We want a big wall clock for living rooms and cafés: an open dial you can see the wall through, two hands, twelve cut-out numerals, and in the middle a group of gears that really turn. Shops tell us people are let down when the gears on these clocks are only decoration. I want at least six moving gears in view, each doing between one and ten turns a minute. Plan on 20,000 a year. It should retail at about €190, so it has to leave the factory at about €50, tooling apart.

Keep it under 600 mm across, 90 mm off the wall and 4.5 kg with batteries, and make it readable from 10 m. It hangs in dry rooms on one ordinary 4 mm wall screw with an 8 mm head, and the hanging has to hold four times the clock's weight. It needs a clear front that people can wipe without scratching it. A 100 N push on the front while wiping, or on the back while lifting it down, mustn't break anything or make the hands touch.

It runs on ordinary AA cells, changed from behind without tools. Nobody will change cells more than three times a year, so give me four months on alkalines. If the gears stop for any reason, the clock must still tell the right time. Our repair desk also has to be able to replace a broken front or a dead clock movement without wrecking other parts.

## Design

**What the brief fixes**

- Four months is about 2,900 hours. An alkaline AA holds about 2,400 mAh, so the gear drive may draw 0.8 mA at most.
- At 3.9 kg, four times the weight is about 155 N on one screw.
- Reading from 10 m needs numerals of about 50 mm, at one two-hundredth of the distance.
- 100 N on the front or back must not close the gaps round the hands.

**Keeping the show away from the time**

1. *Two drives.* Driving the gears from the minute shaft would need only one motor. But that shaft turns once an hour and the first gear should do 5 rpm, a step-up of 300. I estimate the train's friction at 0.35 N mm at that gear, which becomes 105 N mm at the minute shaft. No battery clock movement gives that. So a bought quartz movement on one AA turns the hands, and a second unit on two AAs turns the gears.

2. *The gear motor.* A small brushed gear motor drawing 20 mA would empty the cells in 120 hours. I use a stepping unit of the clock-movement kind: 3 V, 5 rpm, 0.8 N mm, 0.6 mA. 2,400 / 0.6 = 4,000 hours. It is also a cheap kind of motor, which the €50 aim calls for.

3. *The train.* A 20-tooth drive gear turns a 48-tooth centre gear, a second 20-tooth gear and a 34-tooth gear. These turn three 46-tooth gears and another 34-tooth gear. All are module 1.6. A coarse 120 mm wheel rides on the centre gear and meshes with nothing. That makes nine gears, from 5 × 20/48 = 2.1 rpm up to 5 rpm. The centre gear's teeth are 0.15 mm thinner than the others'. The plays between motor and centre gear can add up to about 0.36 mm, those between centre gear and 46-tooth gears to 0.32 mm. With teeth of the common thickness, painted gears would go tight at about 0.27 mm, so some clocks could bind; the thinner teeth raise that limit to about 0.48 mm for the flanks. But the tips stand only 0.4 mm clear of the roots, about 0.36 mm once painted, so at the worst plays they just touch. With the centre gear's tips and roots 0.1 mm lower, they would stay clear up to about 0.46 mm.

4. *The centre.* The centre pair must not load the hand shafts. It runs on a fixed brass sleeve round the movement's bush. The nut clamps movement, dial and sleeve together, and the sleeve leaves the 14.7 mm hub 0.4 mm of end play.

**An open dial that carries everything**

5. *Diameter.* The farthest gear reaches 116 mm from the centre. Round it come the minute dots and the disc's edge at 145 mm, numerals about 67 mm high, an outer ring from 208.5 to 257.5 mm, and the rim at 267.5 mm. That gives 535 mm.

6. *One casting.* The numerals are the only bridges between disc and ring. Fifteen separate digits would need at least thirty joints, which the cost aim rules out. Cutting the dial from 5 mm plate, the numerals' thickness, would add 3 mm over about 0.12 m² of disc and ring. That is about 1 kg and breaks the 4.5 kg limit. A die casting in A380 keeps the rings at 2 mm and the numerals at 5 mm, and brings the axle bosses and screw posts with it.

7. *Why not plastic.* Take the bridges as twelve straight bars 6 mm wide, 5 mm thick and 63.5 mm long. A centred 100 N push moves the aluminium disc about 0.04 mm; ABS, some thirty times softer, would move more than 1 mm.

**A clear front over moving hands**

8. *Tempered glass, 3 mm.* A 100 N push at the middle bends it about 1.9 mm. Acrylic scratches, and would need about 8.4 mm for the same stiffness, at 1.9 kg against 1.45 kg. The hands' cap nut sits 4.3 mm behind the glass. After the bending and at most 1 mm of give in the gasket, 1.4 mm is left. The ring behind the pane can tip by 0.5 mm in its groove, which leaves about 0.9 mm.

9. *Hands.* Both are 0.5 mm aluminium with tails that partly balance them. The blades are 5.5 mm apart. A bare 0.5 mm hand with 0.06 mm of play on its shaft could lean 19 mm at its 156 mm tip, so the hour hand gets a collet that grips 4.4 mm of shaft.

**One rim section for glass, dial and wall**

10. *Rim.* It needs a ledge and a groove for the glass, a seat for the dial and a lip for clips. A casting could not release the inward groove without slides. An extruded 6063 section has all of these along its length, so it is rolled into a hoop and welded at six. Rolling strains its edges by about 5%.

11. *Holding the glass.* The pane sits in a sponge channel between the ledge and a split spring ring, which laps it by 3.2 mm. The ring comes out for a new pane.

12. *Holding the dial.* Six wire clips press it against the rim with about 20 N each, 120 N in all against a total weight of 38 N. They need no tapped holes. A pin at twelve sets the angle.

13. *Hanger.* A 2 mm steel keyhole plate spans two M2.5 screws 24 mm apart. At 155 N the bending moment is 930 N mm on an 11.5 × 2 mm section: 21 MPa, where DC01 yields at 140 MPa or more.

14. *Back.* A moulded housing covers the works. The movement and the two-cell holder sit in bays open to the rear.

**Making 20,000 a year**

- Dial: die-cast with mostly 6° of draft, fed from the middle with runners between the numerals. The feed is milled off in the same set-up that makes the holes, so the gear centres share one datum. Painted.
- Rim: extruded, rolled, welded, drilled and tapped, brushed, lacquered.
- Gears: ABS mouldings, painted silver. Six shapes make all nine gears.
- Rear housing: black ABS, 2 mm wall, 2° of draft.
- Axles, sleeve, collet: cold-headed brass, which wastes little metal.
- Hands and hanger: stamped. Clips and glass ring: bent from spring wire.
- Bought: both movements, cell holder, glass, gasket, pads, bush nut and washer, cap nut, retaining ring, screws, cells.

**Putting it together**

1. Screw the gear motor to the dial; fit the drive gear and its push-on ring.
2. Place each idle gear and press in its axle, whose head keeps it on.
3. Put the movement in from behind. Add the oiled sleeve, the cemented centre pair, washer and nut.
4. Screw the cell holder into the housing, press its leads into the comb, solder them to the motor, then screw the housing on.
5. Stake the collet into the hour hand. Fit both hands at twelve, then the cap nut.
6. Wrap the glass in its gasket, press it into the rim and spring in the ring.
7. Lower the rim over the dial, pin in hole. Fit clips, hanger, pads and cells.

**Check against the brief**

- Across, under 600 mm: met, 535 mm.
- Off the wall, under 90 mm: met, 80.5 mm.
- Mass, under 4.5 kg: met, 3.9 kg.
- Six visible gears at 1 to 10 rpm: open until the centre gear's tips and roots are 0.1 mm lower, the drive gear's other meshes are worked out and all are tested with painted gears (see the weak spots); nine are to turn at 2.1 to 5 rpm at the motor's rated speed, though the coarse wheel partly covers the drive and centre gears.
- Readable from 10 m: the numerals are tall enough; contrast against real walls is to be tested.
- Four months on alkalines: met for the gears, 4,000 hours or five and a half months, if the supplier confirms 0.6 mA; the clock movement's own draw is still to be confirmed. Carbon-zinc cells last about half as long.
- Time independent of the gears: met; separate cells, motors and bearings.
- AA cells changed from behind without tools: met for the gears' two cells, which have finger room; the clock's own cell lies flush in the bought movement, so lifting it out by finger is to be tested.
- One 4 mm wall screw with an 8 mm head: met, 4.6 mm slot and 9.5 mm hole.
- Wiping without scratching: met; glass is harder than any cloth.
- Four times the weight: hanger calculated at 21 MPa; rim flange and weld to be tested.
- 100 N on front and back: bending calculated for the glass and for a centred push on the dial; the strength of glass and housing is still to be worked out; the whole clock, pushed off-centre, is to be tested.
- Front and movement replaceable: met; clips, hanger, spring ring, cap and nut all come off.
- €50: not costed; parts, finishing and assembly must be priced at 20,000 a year before release. Bought movements, the one-piece dial, moulded gears and headed brass serve it.

Weak spots, of which the first two stay open:

- The motor has only about twice the train's estimated friction, which must be measured on painted trains.
- At the worst plays the tips and roots of the centre gear and the drive gear just touch, so some clocks could still bind. Before release the centre gear's tips and roots must be made 0.1 mm lower, which leaves about 0.1 mm, and its four meshes are then to be tested with painted gears. The model still has the centre gear's higher tips and roots. The drive gear's two other meshes have plays of about 0.25 mm against the 0.27 mm limit; moulding errors and warmth must be added, and those teeth thinned if the sum goes over.
- The rim's weld still needs its own production step.
- There is no switch; the gears run whenever their cells are in.
- The pierced dial lets dust in from behind.
- Idle gears sit behind pressed axles and are not meant to be replaced.

design.py (build123d, millimetres) builds the pieces and their assembly, and ends with product, the parts list, where each made piece names the folder of its shop programs. Part 1 of 2:

FILE: design.py
"""Gear wall clock. Each piece is drawn with z toward the viewer and +y at twelve; z = 0 is the dial's face."""
from math import acos, atan2, cos, degrees, radians, sin, tan

from build123d import *


# Rim: an extruded section, rolled into a hoop and butt welded at six
RIM_R, RIM_BACK, RIM_T = 267.5, -32.5, 1.5
BAND_R, BAND_Z, CREASE = 265, -3, 0.7  # the rear band narrows to a crease
SHOULDER_Z, SHOULDER_R, STEP_R, STEP_Z = 9, 7, 257, 11.5  # round shoulder, and the small step in front of it
NECK_FOOT, NECK_TOP, BEAD_AT, BEAD_R = 254, (252, 38), (248, 41), 5  # tapering neck, and the hollow bead on it
FLANGE_R, FLANGE_T, LIP_H = 258.3, 3, 2  # rear flange; its lip keeps the clips' feet in
FLANGE_Z = RIM_BACK + FLANGE_T
KEY_Y, KEY_HOLE, KEY_D, KEY_H = 255.7, 3.3, 2.9, 5  # a pin of the dial enters the rim's seat at twelve
VENT_AT, VENT_D = (0, 246.5), 3  # airs the bead's hollow for the weld

# The glass lies in a sponge channel, between a flat ledge behind the bead and a split ring in a groove
GLASS_R, GLASS_T, GLASS_LAP = 248, 3, 4.5
GASKET_T, GASKET_GAP = 1.6, 1  # its wall, free and squeezed
SNAP_W, SNAP_T, SNAP_GAP, GROOVE_DEPTH, GROOVE_PLAY = 6, 0.8, 4, 1.8, 0.2  # the ring's gap is in degrees
LEDGE_Z, POCKET_R = BEAD_AT[1] - RIM_T, GLASS_R + GASKET_GAP
GLASS_Z = LEDGE_Z - GASKET_GAP
SNAP_R, SNAP_Z = POCKET_R + GROOVE_DEPTH - SNAP_W / 2, GLASS_Z - GLASS_T - GASKET_GAP - SNAP_T

# Clips and hanger
CLIPS, CLIP_D, CLIP_Y, CLIP_KNEE, CLIP_END, CLIP_BEND = 6, 2, 254, 65, 72, 8  # V springs of wire behind the dial
CLIP_PRELOAD = 11  # degrees that the point is bent further than it sits: 20 N a clip
CLIP_SEAT = (2.2, 2, 12, 1.6)  # two ribs catch each clip's point: gap, width, length, height
HANGER_T, HANGER_R, HANGER_BAR = 2, 10.5, (17.5, 257, 266.8)  # it lies against the wall; bar: half width, lower and upper edge
KEYHOLE_Y, KEYHOLE_D, KEYHOLE_TOP, KEYHOLE_W = 245.5, 9.5, 253, 4.6  # for a 4 mm wall screw
HANGER_SCREWS, HANGER_THREAD, HANGER_PITCH, HANGER_CLEAR, HANGER_SINK = [(-12, 262), (12, 262)], 2.5, 0.45, 3, 5.6  # ISO 10642, flush
PAD_D, PAD_ANGLES = 6, (225, 315)  # wall pads, as thick as the hanger

DIAL_R, DIAL_T, DRAFT = 257.5, 2, 6
RING_R, DISC_R = 208.5, 145
RING_BEAD, DISC_BEAD, DIAL_BEAD = 217.5, 135.5, (4, 3)  # radii, and a bead's half width and height
DISH = (112, 121, 1)  # the disc sinks inward between these radii by this depth
SPIGOT_R, SPIGOT_Z = 251.8, 9.5  # centres the dial in the rim
SLOT_R, SLOT_W, SLOT_START, WINDOW_W, MARK_D = 235, 13, 8, 41, 15
DOTS, DOT_R, DOT_D, DOT_H = 60, 124.5, 4.5, 1.3
NUMERAL_R, NUMERAL_Z = 176, 3
FLOOR_Z = -4.5  # of the recess
FLOOR_BACK = FLOOR_Z - DIAL_T
HEAD_D, HEAD_Z, HEAD_SLOT = 15, 1.6, 2  # dummy screw heads
HEADS = [(-66.5, 74.5, 62), (66.5, 74.5, 115), (-90, -43, 135), (90, -43, 45)]  # x, y, angle of the slot
POST_D, POST_Z, PILOT_D, PILOT_DEPTH = 6, -15, 2.5, 9  # screw posts behind the recess
HOUSING_SCREWS = [(0, 100), (-95, 15), (95, 15), (0, -105)]

# Outlines go anticlockwise, in runs. A run ends where the next begins: straight if it is one point, else a curve.
FLOOR = [(79, -88), (43, -110.5), (0, -118.5)]  # the recess, right half: its lower arc, and its lobes round the gears
LOBES = [(86, -66), (77, -55), (73.5, -43), (78.5, -31), (89, -26.5), (99, -25.5), (106, -17), (114.5, 14), (104, 44.5), (86, 61),
         (77, 61.5), (64, 58), (52.5, 64.5), (49.5, 76), (52, 88), (49, 98), (28, 110), (0, 115)]
RECESS = [[(-x, y) for x, y in FLOOR] + FLOOR[1:2], FLOOR[:1], [(77, -77)], LOBES + [(-x, y) for x, y in LOBES[-2:0:-1]], [(-86, -66)], [(-77, -77)]]
DIGITS = {  # the outline, then its counters
    "0": [[[(0, -33.5), (11, -27), (16.5, -12), (17.5, 0), (16.5, 12), (11, 27), (0, 33.5), (-11, 27), (-16.5, 12), (-17.5, 0), (-16.5, -12), (-11, -27)]],
          [[(0, -29.5), (6.5, -23), (9.5, 0), (6.5, 23), (0, 29.5), (-6.5, 23), (-9.5, 0), (-6.5, -23)]]],
    "1": [[[(-9, -34)], [(7, -34)], [(7, -30.5)], [(4, -30)], [(4, 34)], [(-2, 34)], [(-12, 26.5)], [(-11.5, 24.5)], [(-4.5, 26)], [(-4.5, -30)], [(-9, -30.5)]]],
    "2": [[[(-18.5, -34)], [(12.5, -34)], [(18, -21)], [(15.5, -19.5)], [(10.5, -26)],
           [(-11, -26), (-3, -15.5), (7, -7), (15.5, 3), (19, 14), (16.5, 25), (9, 32), (-1, 34), (-11, 30.5), (-17, 21), (-16.5, 11), (-9, 5.5), (-2.5, 8.5), (-0.5, 14)],
           [(-2, 17)], [(-6, 14.5), (-10, 16), (-11, 21), (-8, 27), (-1.5, 29.5), (6, 26.5), (10.5, 17), (8.5, 6), (2, -4), (-8, -14.5), (-15, -25)]]],
    "3": [[[(-9, 34)], [(-17.5, 22)], [(-15, 19.5)], [(-12, 24.5)], [(8, 24.5)], [(-9, 5)],
           [(-8, 2.5), (-3, 3), (3, 1.5), (7.5, -6), (8, -18), (3, -27), (-6, -29.5), (-13, -25), (-13, -19.5)], [(-9, -17.5)],
           [(-5, -18.5), (-5.5, -12), (-11, -8.5), (-17.5, -12), (-19.5, -21), (-14, -30.5), (-4, -34), (6, -32), (14, -26), (17.5, -15), (15.5, -3), (9, 5.5)],
           [(1, 9)], [(19, 32.5)], [(18, 34)]]],
    "4": [[[(-6.5, -34)], [(10.5, -34)], [(10.5, -29)], [(5.5, -29)], [(5.5, -13.5)], [(10.5, -13.5)], [(10.5, -6)], [(5.5, -6)], [(5.5, 34)], [(-2, 34)],
           [(-25, -9)], [(-25, -13.5)], [(-2, -13.5)], [(-2, -29)], [(-6.5, -29)]],
          [[(-18, -6)], [(-2, -6)], [(-2, 23)]]],
    "5": [[[(14, 25)], [(15.5, 33.5)], [(-5.5, 33.5)], [(-15, 3.5)],
           [(-12.5, 2), (-8, 7), (-3, 8), (3, 4.5), (8, -6), (7.5, -19), (3, -28), (-4, -30.5), (-11, -27), (-13.5, -20), (-12, -15.5)], [(-8.5, -15)], [(-5, -18)],
           [(-3, -15.5), (-5, -10), (-11, -8), (-17, -12), (-19.5, -20), (-15, -30), (-4, -34.5), (7, -30.5), (15, -20), (17.5, -8), (14, 3), (6, 10.5), (-2, 12.5)],
           [(-8, 11.5)], [(-3.5, 25)]]],
    "6": [[[(-8.5, 5.5), (-8.5, 14), (-6, 24), (1, 29.5), (8, 27)], [(9, 22)],
           [(4.5, 21), (2.5, 17), (7, 13), (12.5, 15), (15, 21.5), (11, 30), (1, 33.5), (-10, 28), (-16, 14), (-17.5, -4), (-15, -20), (-8, -31), (0, -34), (7, -32.5),
            (14, -27), (17.5, -15), (16, -5), (9, 4), (-1, 7.5)]],
          [[(0, -30), (6.5, -25), (8.5, -13), (6, -1), (0, 3.5), (-6.5, -1), (-9, -13), (-6.5, -25)]]],
    "7": [[[(19.5, 33.5)], [(-10, 33.5)], [(-16.5, 21.5)], [(-15, 19.5), (-9, 24)], [(-2, 25.5)], [(11, 25.5), (3, 6), (-5, -14)], [(-11, -34)], [(-1, -34), (1, -14), (8, 8)]]],
    "8": [[[(6, 4.5), (11, 11), (12.5, 20), (8, 30), (-3, 33.5), (-14, 28), (-18.5, 16), (-17, 8.5)],
           [(-12, 3), (-19, -6), (-22.5, -17), (-17, -29), (-3.5, -34), (10, -29), (15, -17), (13, -5)]],
          [[(-7, -1), (-12.5, -10), (-12.5, -22), (-4, -29), (4, -24), (5.5, -13), (1, -6)]],
          [[(1.5, 8), (5, 15), (4.5, 25), (-1, 28.5), (-8, 26.5), (-10, 19), (-6, 11)]]]}
NUMERALS = [  # hour, digit, shift along the ring, turn: four to eight stand on the outer ring, and nine is a six turned round
    (1, "1", 0, 0), (2, "2", 0, 0), (3, "3", 0, 0), (4, "4", 0, 180), (5, "5", 0, 180), (6, "6", 0, 180), (7, "7", 0, 180), (8, "8", 0, 180),
    (9, "6", 1, 180), (10, "1", -20.5, 6.5), (10, "0", 11, -1), (11, "1", -12.5, 1.5), (11, "1", 16, -5), (12, "1", -22.5, 2), (12, "2", 14, 0)]

# Display train
MODULE, PRESSURE, BACKLASH = 1.6, 20, 0.3
INNER_THIN = 0.15  # the inner gear's teeth are this much thinner, as the plays round it add up to more than the common backlash allows
GEAR_Z, GEAR_T, WEB_T, GEAR_RIM = -2.5, 3, 2.2, 2
HUB_D, HUB_H, BORE_D, END_PLAY = 9, 4.8, 4, 0.4
INNER, UPPER, LOWER, SMALL = 48, 46, 34, 20
HOLES = {INNER: (6, 21, 17.5), UPPER: (6, 21, 17.5), LOWER: (6, 14.5, 9.5), SMALL: (4, 8.8, 5)}  # count, radius, diameter
LARGE_TEETH, LARGE_TIP, LARGE_ROOT, LARGE_RIM, LARGE_TOOTH = 24, 60, 54.5, 51, (9.5, 6.5)  # a tooth's width at root and tip
LARGE_Z, LARGE_HOLES, LARGE_DIMPLES = 8.5, (6, 34, 27), (3, 39, 2)
LARGE_HUB, LARGE_TOP, LARGE_FLATS, LARGE_BORE = 15, 12.2, 12.6, 10
HUB_PLAY, SHAFT_PLAY = 0.1, 0.15  # of the inner gear on that hub and of the drive gear on its shaft
SEAT_D, SEAT_Z, SEAT_BACK = 6, GEAR_Z - END_PLAY / 2, -8.5  # bosses for the axles
AXLE_HEAD, AXLE_HEAD_H, AXLE_D, AXLE_TAIL, AXLE_HOLE = 5.5, 3.3, 3.8, 5, 3
PRESS = 0.08  # the knurled tail in its reamed hole; it is drawn smooth
SLEEVE_D, SLEEVE_BORE, SLEEVE_FLANGE = 9.75, 8.2, 13
SLEEVE_HOLE, SLEEVE_PLAY = 10, 0.08  # its spigot in the dial's bore sets the centre gears' axis
SLEEVE_BACK, SLEEVE_TOP = FLOOR_BACK + 0.2, LARGE_TOP + END_PLAY / 2
TRAIN = {  # gear: teeth, the gear that drives it, direction from that gear, angle of its first hole
    "top": (UPPER, "inner", 90, 95), "left": (UPPER, "inner", 168, 72), "right": (UPPER, "inner", 12, 5), "drive": (SMALL, "inner", 279, 20),
    "bottom": (SMALL, "drive", 254, 86), "lower right": (LOWER, "drive", 333, 72), "lower left": (LOWER, "bottom", 165, 88)}
CENTRE_ANGLE, LARGE_ANGLE = 4, 43

# Hands: half outlines as x, y, corner radius, from the tail to the tip
HAND_T, HAND_HUB, MINUTE_Z = 0.5, 21, 26.5
COLLET_D, COLLET_HOLE, COLLET_L, COLLET_FLANGE, COLLET_RIM = 6, 6.06, 4.5, (8, 0.6), (6.9, 0.4)  # staked into the hour hand: flange and rolled rim as diameter, thickness
COLLET_BORE, COLLET_LIP, COLLET_SLIT = (5.04, 4.92), (4, 0.5), 2  # its slit bore closes on the 5 mm hour shaft, and a lip seats on the shaft's end
MINUTE_HAND = [(-98, 0, 0.5), (-78, 14, 14), (-68, 3, 1), (-40, 4.5, 200), (0, 2, 0), (50, 4, 900), (121, 2, 1), (127, 11.5, 9), (176, 1, 100), (204, 0.6, 0.3)]
HOUR_HAND = [(-73, 0, 0.5), (-53, 14, 14), (-42, 3, 1), (-25, 4, 100), (0, 2, 0), (45, 4.2, 500), (81, 2, 1), (86, 11.5, 9), (131, 1.2, 100), (156, 0.6, 0.3)]
TIME = 5 + 23 / 60

# Rear housing
HOUSING_R, HOUSING_BACK, WALL, HOUSING_DRAFT = 130, -30, 2, 2
BAY_W, BAY_Z, WELL_D, WELL_HOLE = 58.5, -8, 8, 3.3  # for the movement and the screws
HOLDER_Y, HOLDER_Z, HOLDER_BAY = 62, -16, (68, 46)  # the bay leaves room for fingers beside the cells
BOSS_D, BOSS_Z, BOSS_PILOT = 6.5, -7.3, 2.3  # for the holder's screws
LEAD_D, LEAD_HOLE_X, LEAD_HOLE_D = 1.3, -31.5, 4
COMB_AT, COMB, COMB_SLOT, COMB_PITCH = (-42, 20), (9, 1.2, 6), (1.1, 3), 3  # a rib whose two slots pinch the leads and relieve their ends

# Bought units
# The movement has the usual 56 mm case, M8 x 0.75 bush and hand seats of 5 and 3.5 mm, with a long shaft.
MOVEMENT_W, MOVEMENT_DEEP, BUSH_D, BUSH_L = 56, 16, 8, 25
HOUR_D, HOUR_L, MINUTE_D, MINUTE_FLATS, CAP_THREAD, SHAFT_L = 5, 31, 3.5, 2.8, 2.5, 36
HOUR_Z = FLOOR_BACK + HOUR_L + COLLET_LIP[1] - COLLET_L
NUT_AF, NUT_T, WASHER_D, WASHER_BORE, WASHER_T, CAP_D, CAP_H = 11, 2, 14, 8.3, 0.5, 6.5, 4.2
# The gears have a second, stepping movement. It takes 0.6 mA, so two AA cells last 4000 hours; it gives 0.8 N mm, twice the train's friction.
MOTOR_Z, MOTOR_CASE, MOTOR_OFFSET, MOTOR_EARS, EAR_T = -9, (56, 40, 16), 2, 66, 2
MOTOR_SHAFT, MOTOR_SHAFT_L, MOTOR_FLAT = 3, 13.5, 2.5
MOTOR_HOLE, MOTOR_PLAY = 7, 0.08  # its boss registers in a bore of the dial
PUSH_ON = (8, 0.25, 0.2)  # retaining ring: outside diameter, thickness, and how much smaller than the shaft
HOLDER, HOLDER_FLOOR, HOLDER_SPRING, HOLDER_SCREWS = (58, 32, 15), 1.5, 4.2, [(-12, -7.4), (12, 7.4)]
CELL_D, CELL_L, CELL_PITCH, CELL_GRIP = 14.3, 50.3, 14.8, 0.2  # IEC R6; the contacts press this far
CELL_BAY, CELL_BAY_L = (0, -19, -0.8), 52.4  # in the movement
BASE, TOP = (Align.CENTER, Align.CENTER, Align.MIN), (Align.CENTER, Align.CENTER, Align.MAX)
BACKWARD = Plane.XY.rotated((180, 0, 0))


def polar(r, angle):
    return r * cos(radians(angle)), r * sin(radians(angle))


def lay_out():
    """Teeth, centre and angle of each gear, turned so that its teeth mesh with its driver's."""
    gears = {"inner": (INNER, (0, 0), CENTRE_ANGLE)}
    for name, (teeth, driver, way, wanted) in TRAIN.items():
        others, (x, y), angle = gears[driver]
        dx, dy = polar(MODULE * (teeth + others) / 2, way)
        pitch = 360 / teeth
        mesh = way + 180 + pitch / 2 - (angle - way) * others / teeth
        gears[name] = teeth, (x + dx, y + dy), mesh + round((wanted - mesh) / pitch) * pitch
    return gears


GEARS = lay_out()
IDLERS = [name for name in TRAIN if name != "drive"]
AXLES = [GEARS[name][1] for name in IDLERS]
MOTOR_AT = GEARS["drive"][1]
MOTOR_SCREWS = [(MOTOR_AT[0] + side * MOTOR_EARS / 2, MOTOR_AT[1]) for side in (-1, 1)]


def outline(runs, grow, z):
    """The face inside an outline at height z, grown all round."""
    points = [Vector(p) for run in runs for p in run]
    normals = [(b - a).normalized().cross(Vector(0, 0, 1)) for a, b in zip(points, points[1:] + points[:1])]
    points = [p + (m + n) * grow / (1 + m.dot(n)) + Vector(0, 0, z) for p, m, n in zip(points, normals[-1:] + normals, normals)]
    if len(runs) == 1:
        return Face(Wire(Edge.make_spline(points, periodic=True)))
    edges, first = [], 0
    for run in runs:
        through = (points + points[:1])[first:first + len(run) + 1]
        edges.append(Edge.make_spline(through) if len(run) > 1 else Edge.make_line(*through))
        first += len(run)
    return Face(Wire(edges))


def drafted(runs, z0, z1, grow=0, way=1):
    """A body on an outline, true to size at z1; it widens toward z0 (way 1) or narrows (way -1)."""
    spread = way * (z1 - z0) * tan(radians(DRAFT))
    return Solid.make_loft([outline(runs, grow + spread, z0).outer_wire(), outline(runs, grow, z1).outer_wire()], ruled=True)


def rounded(corners):
    """A face through corners x, y, each with its own radius."""
    shape = Polygon([c[:2] for c in corners], align=None, mode=Mode.PRIVATE).face()
    for x, y, r in corners:
        if r:
            shape = shape.fillet_2d(r, [shape.vertices().sort_by_distance((x, y))[0]])
    return shape


def revolved(corners):
    section = rounded(corners)
    with BuildPart() as body:
        with BuildSketch(Plane.XZ):
            add(section)
        revolve(axis=Axis.Z)
    return body.part


def rim_section():
    """Radius and height. The dial seats on the flat back of the hollow shoulder, the gasket on the flat back of the hollow bead."""
    shoulder, bore, lip, groove = BAND_R - CREASE, NECK_FOOT - RIM_T, FLANGE_R + RIM_T, POCKET_R + GROOVE_DEPTH
    front = SNAP_Z + SNAP_T + GROOVE_PLAY
    wall = rounded([
        (FLANGE_R, RIM_BACK, 0.6), (RIM_R, RIM_BACK, 0.8), (BAND_R, BAND_Z, 0.4), (shoulder, BAND_Z, 0), (shoulder, SHOULDER_Z, SHOULDER_R),
        (STEP_R, SHOULDER_Z, 0), (STEP_R, STEP_Z, 2), (NECK_FOOT, STEP_Z, 0), (*NECK_TOP, 0), (NECK_TOP[0], BEAD_AT[1], 0), (POCKET_R, BEAD_AT[1], 0),
        (POCKET_R, front, 0), (groove, front, 0), (groove, SNAP_Z, 0), (POCKET_R, SNAP_Z, 0), (POCKET_R, SNAP_Z - RIM_T, 0.5), (groove + 0.2, SNAP_Z - 2 * RIM_T, 0),
        (bore, STEP_Z, 0), (bore, 0, 0.6), (shoulder - RIM_T - 0.3, 0, 0.5), (RIM_R - RIM_T - 0.3, FLANGE_Z, 0.4),
        (lip, FLANGE_Z, 0.4), (lip, FLANGE_Z + LIP_H, 0.4), (FLANGE_R, FLANGE_Z + LIP_H, 0.7)])
    hollow = rounded([(NECK_FOOT, RIM_T, 0.4), (shoulder - RIM_T, RIM_T, 0.4), (shoulder - RIM_T, SHOULDER_Z - RIM_T, SHOULDER_R - RIM_T), (NECK_FOOT, SHOULDER_Z - RIM_T, 0.4)])
    with BuildSketch() as section:
        with Locations(BEAD_AT):
            Circle(BEAD_R)
        with Locations((POCKET_R, LEDGE_Z)):
            Rectangle(2 * BEAD_R, BEAD_R, align=Align.MAX, mode=Mode.SUBTRACT)
        add(wall)
        add(hollow, mode=Mode.SUBTRACT)
        with BuildSketch(mode=Mode.SUBTRACT):
            with Locations(BEAD_AT):
                Circle(BEAD_R - RIM_T)
                Rectangle(2 * BEAD_R, BEAD_R, align=(Align.CENTER, Align.MIN), mode=Mode.INTERSECT)
    return section.face()


def make_rim():
    section = rim_section()
    with BuildPart() as rim:
        with BuildSketch(Plane.XZ):
            add(section)
        revolve(axis=Axis.Z)
        with Locations(*[(x, y, RIM_BACK) for x, y in HANGER_SCREWS]):
            Cylinder(HANGER_THREAD / 2, FLANGE_T + 1, align=BASE, mode=Mode.SUBTRACT)
        with Locations((0, KEY_Y, 0)):
            Cylinder(KEY_HOLE / 2, KEY_H, align=BASE, mode=Mode.SUBTRACT)
        with Locations((*VENT_AT, LEDGE_Z)):
            Cylinder(VENT_D / 2, RIM_T + 0.5, align=BASE, mode=Mode.SUBTRACT)
    return rim.part


def make_glass_ring():
    with BuildPart() as ring:
        with BuildSketch(Plane.XZ):
            with Locations((SNAP_R, SNAP_T / 2)):
                Rectangle(SNAP_W, SNAP_T)
        revolve(axis=Axis.Z, revolution_arc=360 - SNAP_GAP)
    return ring.part


def clip_line():
    """A shallow V with a foot at each end; its point bears on the dial's back."""
    foot = FLANGE_Z + CLIP_D / 2
    point = -DIAL_T - CLIP_D / 2
    point += CLIP_BEND * (1 / cos(atan2(point - foot, CLIP_KNEE)) - 1)
    return [(-CLIP_END, foot), (-CLIP_KNEE, foot), (0, point), (CLIP_KNEE, foot), (CLIP_END, foot)]


def make_clip():
    with BuildPart() as clip:
        with BuildLine(Plane.XZ) as path:
            FilletPolyline(clip_line(), radius=CLIP_BEND)
        with BuildSketch(Plane(path.line @ 0, z_dir=path.line % 0)):
            Circle(CLIP_D / 2)
        sweep()
    return clip.part


def make_hanger():
    half, low, high = HANGER_BAR
    with BuildPart() as hanger:
        with BuildSketch() as plate:
            with Locations((0, (low + high) / 2)):
                Rectangle(2 * half, high - low)
            with Locations((0, KEYHOLE_Y)):
                Circle(HANGER_R)
                Rectangle(2 * HANGER_R, high - KEYHOLE_Y, align=(Align.CENTER, Align.MIN))
            fillet(plate.vertices().filter_by_position(Axis.Y, low, high), 2)
            with Locations((0, KEYHOLE_Y)):
                Circle(KEYHOLE_D / 2, mode=Mode.SUBTRACT)
            SlotCenterPoint((0, (KEYHOLE_Y + KEYHOLE_TOP) / 2), (0, KEYHOLE_TOP), KEYHOLE_W, mode=Mode.SUBTRACT)
        extrude(amount=HANGER_T)
        with Locations(*[(x, y, HANGER_T) for x, y in HANGER_SCREWS]):
            CounterSinkHole(HANGER_CLEAR / 2, HANGER_SINK / 2, counter_sink_angle=90)
    return hanger.part

def make_digit(digit):
    shape, *counters = DIGITS[digit]
    return drafted(shape, -DIAL_T, NUMERAL_Z) - [drafted(counter, -DIAL_T, NUMERAL_Z, way=-1) for counter in counters]


def make_dot():
    with BuildPart() as dot:
        with BuildSketch(Plane.XZ):
            with BuildLine():
                TangentArc((0, DOT_H), (DOT_D / 2, 0), tangent=(1, 0))
                Polyline((DOT_D / 2, 0), (0, 0), (0, DOT_H))
            make_face()
        revolve(axis=Axis.Z)
    return dot.part

def make_boss(d, root, top):
    """A drafted boss of diameter d at its top, with a round root."""
    foot = d / 2 + abs(top - root) * tan(radians(DRAFT / 2))
    with BuildPart() as boss:
        with BuildSketch(Plane.XZ):
            with BuildLine():
                FilletPolyline((foot + 1, root), (foot, root), (d / 2, top), radius=0.8)
                Polyline((d / 2, top), (0, top), (0, FLOOR_Z - 1), (foot + 1, FLOOR_Z - 1), (foot + 1, root))
            make_face()
        revolve(axis=Axis.Z)
    return boss.part


def make_openings():
    """One hour of the outer ring: a window on each side of the round mark, and a long slot."""
    with BuildPart() as openings:
        with BuildSketch(BACKWARD):
            Circle(SLOT_R + SLOT_W / 2)
            Circle(SLOT_R - SLOT_W / 2, mode=Mode.SUBTRACT)
            with Locations((SLOT_R, 0)):
                Rectangle(2 * SLOT_W, WINDOW_W, mode=Mode.INTERSECT)
                Circle(MARK_D / 2, mode=Mode.SUBTRACT)
            SlotArc(Edge.make_circle(SLOT_R, start_angle=SLOT_START, end_angle=30 - SLOT_START), SLOT_W)
        extrude(amount=DIAL_T, taper=DRAFT)
    return openings.part


def make_clip_seat():
    """Two ribs on the dial's back, with the wire between them."""
    gap, width, length, height = CLIP_SEAT
    with BuildPart() as seat:
        with BuildSketch(Plane.XZ):
            with Locations((-gap / 2, -DIAL_T)):
                Trapezoid(width, height, 90 - DRAFT, rotation=180, align=(Align.MIN, Align.MIN))
        extrude(amount=length / 2, both=True)
        mirror(about=Plane.YZ)
    return seat.part


def dial_casting():
    lean = tan(radians(DRAFT))
    low, high, dish = DISH
    half, height = DIAL_BEAD
    digits, dot, openings, clip_seat = {d: make_digit(d) for d in DIGITS}, make_dot(), make_openings(), make_clip_seat()
    bosses = [(AXLES, make_boss(SEAT_D, FLOOR_Z, SEAT_Z)), (AXLES, make_boss(SEAT_D, FLOOR_BACK, SEAT_BACK)),
              (HOUSING_SCREWS + MOTOR_SCREWS, make_boss(POST_D, FLOOR_BACK, POST_Z))]
    with BuildPart() as dial:
        with BuildSketch(Plane.XZ):  # centre disc, outer ring and its spigot
            Polygon((0, -dish - DIAL_T), (low, -dish - DIAL_T), (high, -DIAL_T), (DISC_R + DIAL_T * lean, -DIAL_T), (DISC_R, 0), (high, 0), (low, -dish), (0, -dish), align=None)
            Polygon((RING_R - DIAL_T * lean, -DIAL_T), (DIAL_R, -DIAL_T), (DIAL_R - DIAL_T * lean, 0), (SPIGOT_R + 0.3, 0), (SPIGOT_R, SPIGOT_Z),
                    (SPIGOT_R - 1.5, SPIGOT_Z), (SPIGOT_R - 2.3, 0), (RING_R, 0), align=None)
            for r in (DISC_BEAD, RING_BEAD):
                with BuildLine():
                    ThreePointArc((r - half, 0), (r, height), (r + half, 0))
                    Line((r + half, 0), (r - half, 0))
                make_face()
                with Locations((r, -DIAL_T)):  # a groove behind each bead keeps the wall even
                    Trapezoid(2 * half - 2, DIAL_T, 50, align=(Align.CENTER, Align.MIN), mode=Mode.SUBTRACT)
        revolve(axis=Axis.Z)
        with BuildSketch():
            with Locations((0, KEY_Y)):
                Circle(KEY_D / 2)
        extrude(amount=KEY_H, taper=DRAFT / 2)
        with PolarLocations(CLIP_Y, CLIPS):
            add(clip_seat)
        with PolarLocations(0, 12):
            add(openings, mode=Mode.SUBTRACT)
        add([Rot(Z=-30 * hour) * Pos(shift, NUMERAL_R) * Rot(Z=turn) * digits[digit] for hour, digit, shift, turn in NUMERALS])
        with PolarLocations(DOT_R, DOTS):
            add(dot)
        add(drafted(RECESS, FLOOR_BACK, -DIAL_T + 0.3, grow=DIAL_T, way=-1))
        add(drafted(RECESS, FLOOR_Z, 0.5, way=-1), mode=Mode.SUBTRACT)
        with BuildSketch(Plane.XY.offset(-dish)):  # dummy screw heads
            with Locations(*[Location((x, y, 0), angle) for x, y, angle in HEADS]):
                Circle(HEAD_D / 2)
                Rectangle(HEAD_D + 1, HEAD_SLOT, mode=Mode.SUBTRACT)
        extrude(amount=HEAD_Z + dish, taper=DRAFT)
        for places, boss in bosses:
            with Locations(*places):
                add(boss)
    return dial.part


def make_dial():
    casting = dial_casting()
    with BuildPart() as dial:
        add(casting)
        for places, d in ((AXLES, AXLE_HOLE), ([(0, 0)], SLEEVE_HOLE), ([MOTOR_AT], MOTOR_HOLE)):
            with Locations(*places):
                Hole(d / 2)
        with Locations(*[(x, y, POST_Z) for x, y in HOUSING_SCREWS + MOTOR_SCREWS]):
            Cylinder(PILOT_D / 2, PILOT_DEPTH, align=BASE, mode=Mode.SUBTRACT)
    return dial.part


def toothed_wheel(teeth, thin=0):
    """An involute gear with a raised rim, a thinner web and a ring of holes."""
    pitch = MODULE * teeth / 2
    base, root, tip = pitch * cos(radians(PRESSURE)), pitch - 1.25 * MODULE, pitch + MODULE

    def involute(r):
        return degrees(tan(acos(base / r)) - acos(base / r))

    start = max(base, root)
    radii = [start + (tip - start) * f for f in (0, 0.2, 0.5, 1)]
    flank = [(r, 90 / teeth - degrees((BACKLASH / 4 + thin / 2) / pitch) + involute(pitch) - involute(r)) for r in radii]
    if root < base:
        flank[0] = root, flank[0][1]
    count, circle, d = HOLES[teeth]
    with BuildPart() as wheel:
        with BuildSketch():
            with BuildLine():
                for at in (360 * k / teeth for k in range(teeth)):
                    Spline([polar(r, at - a) for r, a in flank])
                    Line(polar(tip, at - flank[-1][1]), polar(tip, at + flank[-1][1]))
                    Spline([polar(r, at + a) for r, a in flank])
                    Line(polar(root, at + flank[0][1]), polar(root, at + 360 / teeth - flank[0][1]))
            make_face()
            with PolarLocations(circle, count):
                Circle(d / 2, mode=Mode.SUBTRACT)
        extrude(amount=GEAR_T)
        with Locations((0, 0, WEB_T)):
            Cylinder(root - GEAR_RIM, GEAR_T, align=BASE, mode=Mode.SUBTRACT)
    return wheel.part


def hubbed_wheel(teeth):
    wheel = toothed_wheel(teeth)
    with BuildPart() as gear:
        add(wheel)
        with BuildSketch(Plane.XY.offset(WEB_T)):
            Circle(HUB_D / 2)
        extrude(amount=HUB_H - WEB_T, taper=DRAFT)
    return gear.part


def make_idler(teeth):
    wheel = hubbed_wheel(teeth)
    with BuildPart() as gear:
        add(wheel)
        Hole(BORE_D / 2)
    return gear.part


def make_upper_gear():
    return make_idler(UPPER)


def make_lower_gear():
    return make_idler(LOWER)


def make_small_gear():
    return make_idler(SMALL)


def make_drive_gear():
    wheel = hubbed_wheel(SMALL)
    with BuildPart() as gear:
        add(wheel)
        with BuildSketch():  # D bore for the motor's 3 mm shaft; the end of the flat and a push-on ring hold the gear between them
            Circle((MOTOR_SHAFT + SHAFT_PLAY) / 2)
            with Locations((0, MOTOR_FLAT - (MOTOR_SHAFT - SHAFT_PLAY) / 2)):
                Rectangle(MOTOR_SHAFT, MOTOR_SHAFT, align=(Align.CENTER, Align.MIN), mode=Mode.SUBTRACT)
        extrude(amount=HUB_H, mode=Mode.SUBTRACT)
    return gear.part


def make_inner_gear():
    wheel = toothed_wheel(INNER, INNER_THIN)
    with BuildPart() as gear:
        add(wheel)
        Cylinder(LARGE_HUB / 2 + GEAR_RIM, GEAR_T, align=BASE)
        with BuildSketch():  # two flats key it to the large gear's hub, and ABS cement holds it against their shoulders
            Circle((LARGE_HUB + HUB_PLAY) / 2)
            Rectangle(2 * LARGE_HUB, LARGE_FLATS + HUB_PLAY, rotation=LARGE_ANGLE - CENTRE_ANGLE, mode=Mode.INTERSECT)
        extrude(amount=GEAR_T, mode=Mode.SUBTRACT)
    return gear.part


def large_gear_bore():
    length = LARGE_TOP - GEAR_Z
    return Pos(Z=GEAR_Z) * Cone(LARGE_BORE / 2, LARGE_BORE / 2 + length * tan(radians(0.5)), length, align=BASE)


def make_large_gear():
    (foot, tip), bore = LARGE_TOOTH, large_gear_bore()
    with BuildPart() as gear:
        with BuildSketch(Plane.XY.offset(LARGE_Z)):
            Circle(LARGE_ROOT)
            with PolarLocations(0, LARGE_TEETH):
                Polygon((LARGE_ROOT - 1, -foot / 2), (LARGE_TIP, -tip / 2), (LARGE_TIP, tip / 2), (LARGE_ROOT - 1, foot / 2), align=None)
            with PolarLocations(LARGE_HOLES[1], LARGE_HOLES[0]):
                Circle(LARGE_HOLES[2] / 2, mode=Mode.SUBTRACT)
        extrude(amount=GEAR_T)
        with Locations((0, 0, LARGE_Z + WEB_T)):
            Cylinder(LARGE_RIM, GEAR_T, align=BASE, mode=Mode.SUBTRACT)
            with PolarLocations(LARGE_DIMPLES[1], LARGE_DIMPLES[0], start_angle=90):
                Cylinder(LARGE_DIMPLES[2] / 2, 0.6, mode=Mode.SUBTRACT)
            Cylinder(LARGE_HUB / 2, LARGE_TOP - LARGE_Z - WEB_T, align=BASE)
        with BuildSketch(Plane.XY.offset(GEAR_Z + GEAR_T)):
            Circle(LARGE_HUB / 2)
        extrude(amount=LARGE_Z - GEAR_Z - GEAR_T, taper=-1)
        with BuildSketch(Plane.XY.offset(GEAR_Z)):
            Circle(LARGE_HUB / 2)
            Rectangle(LARGE_HUB + 1, LARGE_FLATS, mode=Mode.INTERSECT)
        extrude(amount=GEAR_T)
        add(bore, mode=Mode.SUBTRACT)
    return gear.part


def axle_profile():
    """Radius, height and corner radius, from the tip of the knurled tail to the crown; z = 0 is the shoulder."""
    tail, under = (AXLE_HOLE + PRESS) / 2, HUB_H + END_PLAY
    return [(0, -AXLE_TAIL, 0), (tail, -AXLE_TAIL, 0.4), (tail, 0, 0), (AXLE_D / 2, 0, 0), (AXLE_D / 2, under, 0),
            (AXLE_HEAD / 2, under, 0.2), (AXLE_HEAD / 2, under + AXLE_HEAD_H, 1.2), (0, under + AXLE_HEAD_H, 0)]


def make_axle():
    return revolved(axle_profile())


def sleeve_profile():
    """Radius, height and corner radius, from the bore at the back round the spigot, the thrust flange and the journal."""
    bore, spigot, flange = SLEEVE_BORE / 2, (SLEEVE_HOLE - SLEEVE_PLAY) / 2, SLEEVE_FLANGE / 2
    return [(bore, SLEEVE_BACK, 0), (spigot, SLEEVE_BACK, 0.3), (spigot, FLOOR_Z, 0), (flange, FLOOR_Z, 0.3), (flange, SEAT_Z, 0.3),
            (SLEEVE_D / 2, SEAT_Z, 0), (SLEEVE_D / 2, SLEEVE_TOP, 0.2), (bore, SLEEVE_TOP, 0)]


def make_sleeve():
    return revolved(sleeve_profile())


def hand_blank(half):
    shape = rounded([(x, -y, r) for x, y, r in half] + [c for c in half[::-1] if c[1]])
    with BuildSketch() as blank:
        add(shape)
        Circle(HAND_HUB / 2)
    return blank.sketch


def make_minute_hand():
    blank = hand_blank(MINUTE_HAND)
    with BuildPart() as hand:
        extrude(blank, HAND_T)
        with BuildSketch():  # fits the two flats of the movement's minute shaft
            Circle(MINUTE_D / 2 + 0.03)
            Rectangle(2 * MINUTE_D, MINUTE_FLATS + 0.06, mode=Mode.INTERSECT)
        extrude(amount=HAND_T, mode=Mode.SUBTRACT)
    return hand.part


def make_hour_hand():
    blank = hand_blank(HOUR_HAND)
    with BuildPart() as hand:
        extrude(blank, HAND_T)
        Hole(COLLET_HOLE / 2)
    return hand.part


def collet_profile(rim_d, rim_t):
    """From the mouth of the bore round the rim behind the hand, the flange and the jaws to the lip; z = 0 is the hand's back."""
    (flange_d, flange_t), (mouth, throat), (lip_d, lip_t), r = COLLET_FLANGE, COLLET_BORE, COLLET_LIP, COLLET_D / 2
    rim = [(rim_d / 2, -rim_t, 0.2), (rim_d / 2, 0, 0), (r, 0, 0)] if rim_d > COLLET_D else [(r, -rim_t, 0)]
    return [(mouth / 2, -rim_t, 0), *rim, (r, HAND_T, 0), (flange_d / 2, HAND_T, 0), (flange_d / 2, HAND_T + flange_t, 0.2), (r, HAND_T + flange_t, 0),
            (r, COLLET_L, 0.3), (lip_d / 2, COLLET_L, 0), (lip_d / 2, COLLET_L - lip_t, 0), (throat / 2, COLLET_L - lip_t, 0)]


def make_hour_collet(rim=COLLET_RIM):
    body = revolved(collet_profile(*rim))
    with BuildPart() as collet:
        add(body)
        with Locations((0, 0, HAND_T + COLLET_FLANGE[1])):
            Box(2 * COLLET_D, COLLET_SLIT, COLLET_L, align=BASE, mode=Mode.SUBTRACT)
    return collet.part


def housing_bays(wall):
    """What is sunk into the housing's back: the movement's bay, the cell holder's bay and four screw wells, with this wall round them."""
    with BuildPart() as bays:
        with BuildSketch(Plane.XY.offset(BAY_Z)):
            RectangleRounded(BAY_W + 2 * wall, BAY_W + 2 * wall, 3 + wall)
        with BuildSketch(Plane.XY.offset(HOLDER_Z + wall)):
            with Locations((0, HOLDER_Y)):
                RectangleRounded(HOLDER_BAY[0] + 2 * wall, HOLDER_BAY[1] + 2 * wall, 2 + wall)
        with BuildSketch(Plane.XY.offset(POST_Z - WALL + wall)):
            with Locations(*HOUSING_SCREWS):
                Circle(WELL_D / 2 + wall)
        extrude(amount=HOUSING_BACK, taper=-HOUSING_DRAFT)
        if wall:
            with BuildSketch(Plane.XY.offset(HOLDER_Z + wall)):
                with Locations(*[(x, HOLDER_Y - y) for x, y in HOLDER_SCREWS]):
                    Circle(BOSS_D / 2)
            extrude(amount=BOSS_Z - HOLDER_Z - wall, taper=HOUSING_DRAFT)
    return bays.part


def housing_body(inset):
    with BuildPart() as body:
        with BuildSketch(Plane.XY.offset(-DIAL_T)):
            Circle(HOUSING_R - inset)
        extrude(amount=HOUSING_BACK + DIAL_T + inset, taper=HOUSING_DRAFT)
        fillet(body.faces().sort_by(Axis.Z)[0].edges(), 2 * WALL - inset)
    return body.part


def housing_room():
    return housing_body(WALL) - housing_bays(WALL)


def make_rear_housing():
    body, room, bays = housing_body(0), housing_room(), housing_bays(0)
    with BuildPart() as housing:
        add(body)
        add([room, bays], mode=Mode.SUBTRACT)
        with Locations(*HOUSING_SCREWS):
            Hole(WELL_HOLE / 2)
        with Locations(*[(x, HOLDER_Y - y) for x, y in HOLDER_SCREWS]):
            Hole(BOSS_PILOT / 2)
        with Locations((LEAD_HOLE_X, HOLDER_Y)):
            Hole(LEAD_HOLE_D / 2)
        with BuildSketch(Plane.XY.offset(HOUSING_BACK + WALL)):
            with Locations(COMB_AT):
                Rectangle(*COMB[:2])
        extrude(amount=COMB[2], taper=0.5)
        with Locations((*COMB_AT, HOUSING_BACK + WALL + COMB[2])):
            with GridLocations(COMB_PITCH, 0, 2, 1):
                Box(COMB_SLOT[0], 2 * COMB[1], COMB_SLOT[1], align=TOP, mode=Mode.SUBTRACT)
    return housing.part


def make_glass():
    with BuildPart() as glass:
        Cylinder(GLASS_R, GLASS_T, align=TOP)
    return glass.part


def make_gasket():
    """A U channel round the glass's edge; its walls are drawn at their free thickness, which the glass squeezes."""
    height = GLASS_T + 2 * GASKET_GAP
    with BuildPart() as gasket:
        Cylinder(POCKET_R, height)
        Hole(GLASS_R - GLASS_LAP)
        Cylinder(POCKET_R - GASKET_T, height - 2 * GASKET_T, mode=Mode.SUBTRACT)
    return gasket.part


def make_pad():
    with BuildPart() as pad:
        Cone(PAD_D / 2 - 0.5, PAD_D / 2, HANGER_T, align=TOP)
    return pad.part


def make_movement():
    with BuildPart() as body:
        Box(MOVEMENT_W, MOVEMENT_W, MOVEMENT_DEEP - 1, align=TOP)
        fillet(body.edges().filter_by(Axis.Z), 4)
        with Locations(CELL_BAY):
            Box(CELL_BAY_L, CELL_PITCH, MOVEMENT_DEEP, align=TOP, mode=Mode.SUBTRACT)
        with Locations((12, 9, -MOVEMENT_DEEP)):  # the setting wheel is drawn as part of the case
            Cylinder(8, 2.5, align=BASE, mode=Mode.SUBTRACT)
            Cylinder(7.2, 3, align=BASE)
        Cylinder(BUSH_D / 2, BUSH_L, align=BASE)
        with Locations((0, 0, -3)):  # bearings of the hour shaft and of the minute shaft
            Cylinder(HOUR_D / 2 + 0.05, BUSH_L + 3, align=BASE, mode=Mode.SUBTRACT)
            Cylinder(MINUTE_D / 2 + 0.05, 4.1, align=TOP, mode=Mode.SUBTRACT)
    return body.part


def make_movement_contacts():
    """Its two leaf contacts are drawn solid"""
    reach = (CELL_BAY_L - CELL_L) / 2 + CELL_GRIP
    with BuildPart() as contacts:
        with Locations(*[Pos(CELL_BAY) * Location((side * CELL_BAY_L / 2, 0, -CELL_D / 2), (0, -90 * side, 0)) for side in (-1, 1)]):
            Box(12, 8, 0.3, align=BASE)
            Cone(3.5, 2.5, reach, align=BASE)
    return contacts.part


def make_ring(outer, bore, height):
    with BuildPart() as ring:
        Cylinder(outer / 2, height, align=BASE)
        Hole(bore / 2)
    return ring.part


def make_minute_shaft():
    seat = MINUTE_Z - FLOOR_BACK
    with BuildPart() as shaft:
        with Locations((0, 0, seat)):
            Cylinder(MINUTE_D / 2, seat + 7, align=TOP)
            Cylinder(CAP_THREAD / 2, SHAFT_L - seat, align=BASE)
        with BuildSketch(Plane.XY.offset(seat)):
            Circle(MINUTE_D / 2)
            Rectangle(2 * MINUTE_D, MINUTE_FLATS, mode=Mode.INTERSECT)
        extrude(amount=HAND_T - 0.1)
    return shaft.part


def make_cap_nut():
    with BuildPart() as cap:
        Cylinder(CAP_D / 2, CAP_H, align=BASE)
        fillet(cap.faces().sort_by(Axis.Z)[-1].edges(), 2)
        Cylinder(CAP_THREAD / 2, CAP_H - 0.7, align=BASE, mode=Mode.SUBTRACT)
    return cap.part


def make_bush_nut():
    with BuildPart() as nut:
        with BuildSketch(Plane.XY.offset(WASHER_T)):
            RegularPolygon(NUT_AF / 2, 6, major_radius=False)
            Circle(BUSH_D / 2, mode=Mode.SUBTRACT)
        extrude(amount=NUT_T)
    return nut.part


def make_motor():
    length, width, depth = MOTOR_CASE
    with BuildPart() as motor:
        with Locations((0, -MOTOR_OFFSET)):
            Box(length, width, depth, align=TOP)
        fillet(motor.edges().filter_by(Axis.Z), 4)
        Cylinder((MOTOR_HOLE - MOTOR_PLAY) / 2, FLOOR_Z - MOTOR_Z, align=BASE)
        with BuildSketch(Plane.XY.offset(POST_Z - MOTOR_Z)):  # ears
            SlotCenterToCenter(MOTOR_EARS, 8)
            with GridLocations(MOTOR_EARS, 0, 2, 1):
                Circle(WELL_HOLE / 2, mode=Mode.SUBTRACT)
        extrude(amount=-EAR_T)
        with Locations(*[(x, -MOTOR_OFFSET - width / 2, 3 - depth) for x in (-4, 4)]):  # solder tags
            Box(2, 7, 0.4)
        Cylinder(MOTOR_SHAFT / 2 + 0.03, 10, mode=Mode.SUBTRACT)
    return motor.part


def make_motor_shaft():
    with BuildPart() as shaft:
        with Locations((0, 0, MOTOR_SHAFT_L)):
            Cylinder(MOTOR_SHAFT / 2, MOTOR_SHAFT_L + 4.5, align=TOP)
        with Locations((0, MOTOR_FLAT, GEAR_Z - MOTOR_Z)):
            Box(MOTOR_SHAFT, MOTOR_SHAFT, MOTOR_SHAFT_L, align=BASE, mode=Mode.SUBTRACT)
    return shaft.part


def make_push_on_ring():
    """Its teeth are drawn as one cone"""
    outer, thickness, grip = PUSH_ON
    edge = [(outer / 2, 0), (outer / 2 - 1.2, 0), ((MOTOR_SHAFT - grip) / 2, 0.7)]
    with BuildPart() as ring:
        with BuildSketch(Plane.XZ):
            Polygon(edge + [(r, z + thickness) for r, z in edge[::-1]], align=None)
        revolve(axis=Axis.Z)
    return ring.part

def make_holder():
    length, width, height = HOLDER
    with BuildPart() as tray:
        Box(length, width, height, align=BASE)
        with Locations((0, 0, HOLDER_FLOOR)):
            Box(length - 3, width - 2.2, height, align=BASE, mode=Mode.SUBTRACT)
        with Locations((0, 0, height)):  # room for fingers
            Box(length / 2, 2 * width, height, mode=Mode.SUBTRACT)
        with Locations(*[(x, y, HOLDER_FLOOR) for x, y in HOLDER_SCREWS]):
            CounterSinkHole(1.6, 3, counter_sink_angle=90)
        with Locations(*[(-length / 2, side * CELL_PITCH / 2, 4) for side in (-1, 1)]):  # where its two leads leave
            Box(3, 2, 0.4)
    return tray.part

def cell_seats():
    """The end wall at the minus pole of each cell in the holder, with z along the cell."""
    return [Location((side * (1.5 - HOLDER[0] / 2), side * CELL_PITCH / 2, HOLDER_FLOOR + CELL_D / 2), (0, 90 * side, 0)) for side in (-1, 1)]


def make_holder_contacts():
    with BuildPart() as contacts:
        with Locations(*cell_seats()):  # a plate and a coil spring, drawn as a cone, for each cell; the link that puts them in series is left out
            Cone(4.5, 3, HOLDER_SPRING + CELL_GRIP, align=BASE)
            Cone(4, 2.5, HOLDER_SPRING + CELL_GRIP, align=BASE, mode=Mode.SUBTRACT)
            with Locations((0, 0, HOLDER[0] - 3)):
                Cylinder(3, HOLDER[0] - 3 - HOLDER_SPRING - CELL_L + CELL_GRIP, align=TOP)
    return contacts.part


def make_cell():
    with BuildPart() as cell:
        Cylinder(CELL_D / 2, CELL_L - 1.2, align=BASE)
        chamfer(cell.edges().filter_by(GeomType.CIRCLE), 0.4)
        Cylinder(2.55, CELL_L, align=BASE)
    return cell.part


def make_pan_screw(d, length, head_d, head_h, point):
    with BuildPart() as screw:
        Cylinder(head_d / 2, head_h, align=BASE)
        fillet(screw.faces().sort_by(Axis.Z)[-1].edges(), head_h / 2)
        Cylinder(d / 2, length - point, align=TOP)
        with Locations((0, 0, -length)):
            Cone(d / 2 - point / 2, d / 2, point, align=BASE)
        with Locations(*[Location((0, 0, head_h), angle) for angle in (0, 90)]):
            Box(head_d / 2, 0.6, head_h, mode=Mode.SUBTRACT)
    return screw.part


def make_hanger_screw():
    with BuildPart() as screw:
        Cylinder(HANGER_THREAD / 2, 6, align=TOP)
        Cone(HANGER_THREAD / 2, HANGER_SINK / 2, (HANGER_SINK - HANGER_THREAD) / 2, align=TOP)
        with BuildSketch():
            RegularPolygon(0.75, 6, major_radius=False)
        extrude(amount=-1.1, mode=Mode.SUBTRACT)
    return screw.part


def make_countersunk_screw():
    with BuildPart() as screw:
        with BuildSketch(Plane.XZ):
            Polygon((0, 0), (0, -10), (1.5, -6.4), (1.5, -1.5), (3, 0), align=None)
        revolve(axis=Axis.Z)
        with PolarLocations(0, 4):
            Box(3, 0.6, 2, mode=Mode.SUBTRACT)
    return screw.part


if __name__ == "__main__":
    FACE = Location((0, 0, RIM_R), (90, 0, 0))
    OVER = Rot(X=180)
    FRONT, BACK = [0, -1, 0], [0, 1, 0]

    def at(x, y, z, angle=0):
        return FACE * Location((x, y, z), angle)

    def spot(x, y, z):
        return list(at(x, y, z).position)

    def gear_at(name, z=GEAR_Z):
        _, (x, y), angle = GEARS[name]
        return at(x, y, z, angle)

    hour_angle, minute_angle = 90 - 30 * TIME, 90 - 360 * (TIME % 1)
    holder_at = at(0, HOLDER_Y, HOLDER_Z) * OVER
    clip, axle, upper, lower, cell = make_clip(), make_axle(), make_upper_gear(), make_lower_gear(), make_cell()
    tapping, hanger_screw, holder_screw = make_pan_screw(2.9, 9.5, 5.5, 2.4, 2.3), make_hanger_screw(), make_countersunk_screw()

    assembly = Compound(children=[
        FACE * make_dial(),  # Dial-1
        FACE * make_rim(),  # Rim-1
        at(0, 0, GLASS_Z) * make_glass(),  # Glass-1
        at(0, 0, GLASS_Z - GLASS_T / 2) * make_gasket(),  # Gasket-1
        at(0, 0, SNAP_Z, SNAP_GAP / 2 - 90) * make_glass_ring(),  # Glass ring-1
        *[at(0, 0, 0, -30 - 360 * k / CLIPS) * Pos(Y=CLIP_Y) * clip for k in range(CLIPS)],  # Clip
        at(0, 0, RIM_BACK) * Rot(Y=180) * make_hanger(),  # Hanger-1
        *[at(x, y, RIM_BACK - HANGER_T) * OVER * hanger_screw for x, y in HANGER_SCREWS],  # Hanger screw
        *[at(*polar((FLANGE_R + RIM_R) / 2, angle), RIM_BACK) * make_pad() for angle in PAD_ANGLES],  # Wall pad
        FACE * make_rear_housing(),  # Rear housing-1
        *[at(x, y, POST_Z - WALL) * OVER * tapping for x, y in HOUSING_SCREWS],  # Housing screw
        *[at(x, y, SEAT_Z) * axle for x, y in AXLES],  # Axle
        *[gear_at(name) * upper for name in ("top", "left", "right")],  # Upper gear
        *[gear_at(name) * lower for name in ("lower right", "lower left")],  # Lower gear
        gear_at("bottom") * make_small_gear(),  # Small gear-1
        gear_at("drive") * make_drive_gear(),  # Drive gear-1
        gear_at("inner") * make_inner_gear(),  # Inner gear-1
        at(0, 0, 0, LARGE_ANGLE) * make_large_gear(),  # Large gear-1
        FACE * make_sleeve(),  # Sleeve-1
        at(0, 0, FLOOR_BACK) * make_movement(),  # Movement-1
        at(0, 0, FLOOR_BACK) * make_movement_contacts(),  # Movement contacts-1
        at(0, 0, FLOOR_BACK - 3) * make_ring(HOUR_D, MINUTE_D + 0.1, HOUR_L + 3),  # Hour shaft-1
        at(0, 0, FLOOR_BACK, minute_angle) * make_minute_shaft(),  # Minute shaft-1
        at(0, 0, SLEEVE_TOP) * make_ring(WASHER_D, WASHER_BORE, WASHER_T),  # Bush washer-1
        at(0, 0, SLEEVE_TOP) * make_bush_nut(),  # Bush nut-1
        at(0, 0, HOUR_Z, hour_angle) * make_hour_hand(),  # Hour hand-1
        at(0, 0, HOUR_Z, hour_angle) * make_hour_collet(),  # Hour collet-1
        at(0, 0, MINUTE_Z, minute_angle) * make_minute_hand(),  # Minute hand-1
        at(0, 0, MINUTE_Z + HAND_T) * make_cap_nut(),  # Cap nut-1
        at(*MOTOR_AT, MOTOR_Z) * make_motor(),  # Gear motor-1
        gear_at("drive", MOTOR_Z) * make_motor_shaft(),  # Motor shaft-1
        gear_at("drive", GEAR_Z + HUB_H) * make_push_on_ring(),  # Push-on ring-1
        *[at(x, y, POST_Z - EAR_T) * OVER * tapping for x, y in MOTOR_SCREWS],  # Motor screw
        holder_at * make_holder(),  # Cell holder-1
        holder_at * make_holder_contacts(),  # Holder contacts-1
        *[holder_at * Pos(x, y, HOLDER_FLOOR) * holder_screw for x, y in HOLDER_SCREWS],  # Holder screw
        *[holder_at * seat * Pos(Z=HOLDER_SPRING) * cell for seat in cell_seats()],  # Cell
        at(-CELL_L / 2, 0, FLOOR_BACK - CELL_D / 2) * Pos(CELL_BAY) * Rot(Y=90) * cell,  # Cell-3
    ])

    def copies(name, count):
        return [f"{name}-{k + 1}" for k in range(count)]

    def made(name, material, finish, **more):
        return {name: {"folder": name.lower().replace(" ", "_"), "material": material, "finish": finish, **more}}

    def thread(male, d, pitch, z0, z1, x=0, y=0):
        return {"male": male, "d": d, "pitch": pitch, "from": [x, y, z0], "to": [x, y, z1]}

    def put(names, way, travel=50):
        return {"put": names, "from": way, "travel": travel}

    def lead(side, finish):
        """A lead of the cell holder: through the floor of its bay and a slot of the comb, and round the movement to a tag of the motor."""
        x = COMB_AT[0] + side * COMB_PITCH / 2
        points = [((-HOLDER[0] / 2 - 1.5, HOLDER_Y + side * CELL_PITCH / 2, HOLDER_Z - 4), [-0.5, 0, -side]),
                  ((LEAD_HOLE_X, HOLDER_Y + side * 0.8, HOLDER_Z + 1), FRONT), ((x, HOLDER_Y - 8, -10.5), [-0.3, 0, -1]),
                  ((x, COMB_AT[1], HOUSING_BACK + WALL + COMB[2] - 2), [0, 0, -1]), ((x, -50, -20), [0, 0, -1]), ((-15, -86 + side, -22), [1, 0, 0]),
                  ((MOTOR_AT[0] - 4 * side, MOTOR_AT[1] - MOTOR_OFFSET - MOTOR_CASE[1] / 2 - 3.5, MOTOR_Z + 3 - MOTOR_CASE[2]), [0, 0, 1])]
        return {"d": LEAD_D, "finish": finish, "through": [["frame", spot(*p), way] for p, way in points]}

    MOVEMENT = "quartz clock movement 56 x 56 x 16, 1.5 V, high torque, silent sweep, shaft 36, dial to 22"
    MOTOR = "quartz stepping gear motor for display gears 56 x 40 x 16, 3 V 0.0018 W, 5 rpm, 0.0008 N m, D shaft 3 mm, solder tags"
    TRAY = "battery holder 2 x AA, 58 x 32 x 15, spring contacts, leads, 3 V"
    NUT = "clock movement nut M8 x 0.75, 11 across flats, 2 thick, washer"
    SILVER = "#b4b9bb paint"
    gear_copy = {"drive": "Drive gear-1", "inner": "Inner gear-1", "top": "Upper gear-1", "left": "Upper gear-2", "right": "Upper gear-3",
                 "bottom": "Small gear-1", "lower right": "Lower gear-1", "lower left": "Lower gear-2"}
    meshes = [("inner", "drive")] + [(name, TRAIN[name][1]) for name in IDLERS]

    product = {
        "name": "Gear wall clock",
        "yearly": 20000,
        "pieces": {
            **made("Rim", "aluminium 6063-T6", "#7f7a68 brushed metal",  # brushed, under tinted lacquer
                   threads=[thread(False, HANGER_THREAD, HANGER_PITCH, RIM_BACK, FLANGE_Z, x, y) for x, y in HANGER_SCREWS]),
            **made("Glass ring", "spring steel", "blackened steel", flexible=True),
            **made("Dial", "aluminium A380", "#73736a metallic paint"),
            **made("Rear housing", "ABS", "black plastic"),
            **made("Clip", "spring steel", "blackened steel", flexible=True),  # phosphated
            **made("Hanger", "steel DC01", "blackened steel"),
            **made("Large gear", "ABS", SILVER),
            **made("Inner gear", "ABS", SILVER),
            **made("Upper gear", "ABS", SILVER),
            **made("Lower gear", "ABS", SILVER),
            **made("Small gear", "ABS", SILVER),
            **made("Drive gear", "ABS", SILVER),
            **made("Axle", "brass C260", "brass"),
            **made("Sleeve", "brass C260", "brass"),
            **made("Hour hand", "aluminium 5052-H32", "black paint"),
            **made("Hour collet", "brass C260", "brass", flexible=True, set=True),
            **made("Minute hand", "aluminium 5052-H32", "black paint"),
            "Glass": {"bought": "tempered glass disc 496 x 3", "material": "glass", "finish": "clear", "grams": 1450},
            "Gasket": {"bought": "EPDM sponge U channel for 3 mm glass, 6 x 6, 1560 long", "material": "foam", "finish": "black rubber", "grams": 15},
            "Wall pad": {"bought": "FOOT 6x2"},
            "Movement": {"bought": MOVEMENT, "material": "abs, with a brass bush", "finish": "black plastic", "grams": 37, "threads": [thread(True, BUSH_D, 0.75, 0, BUSH_L)]},
            "Movement contacts": {"bought": MOVEMENT, "material": "spring steel, nickel plated", "finish": "nickel", "grams": 0.6, "flexible": True},
            "Hour shaft": {"bought": MOVEMENT, "material": "brass", "finish": "brass", "grams": 2.5},
            "Minute shaft": {"bought": MOVEMENT, "material": "brass", "finish": "brass", "grams": 2.8,
                             "threads": [thread(True, CAP_THREAD, 0.45, MINUTE_Z + HAND_T - 0.1 - FLOOR_BACK, SHAFT_L)]},
            "Bush washer": {"bought": NUT, "material": "brass", "finish": "brass", "grams": 0.4},
            "Bush nut": {"bought": NUT, "material": "brass", "finish": "brass", "grams": 1, "threads": [thread(False, BUSH_D, 0.75, WASHER_T, WASHER_T + NUT_T)]},
            "Cap nut": {"bought": "clock hand cap nut M2.5", "material": "brass", "finish": "brass", "grams": 0.8, "threads": [thread(False, CAP_THREAD, 0.45, 0, CAP_H - 0.7)]},

            "Gear motor": {"bought": MOTOR, "material": "plastic and steel", "finish": "black plastic", "grams": 30},
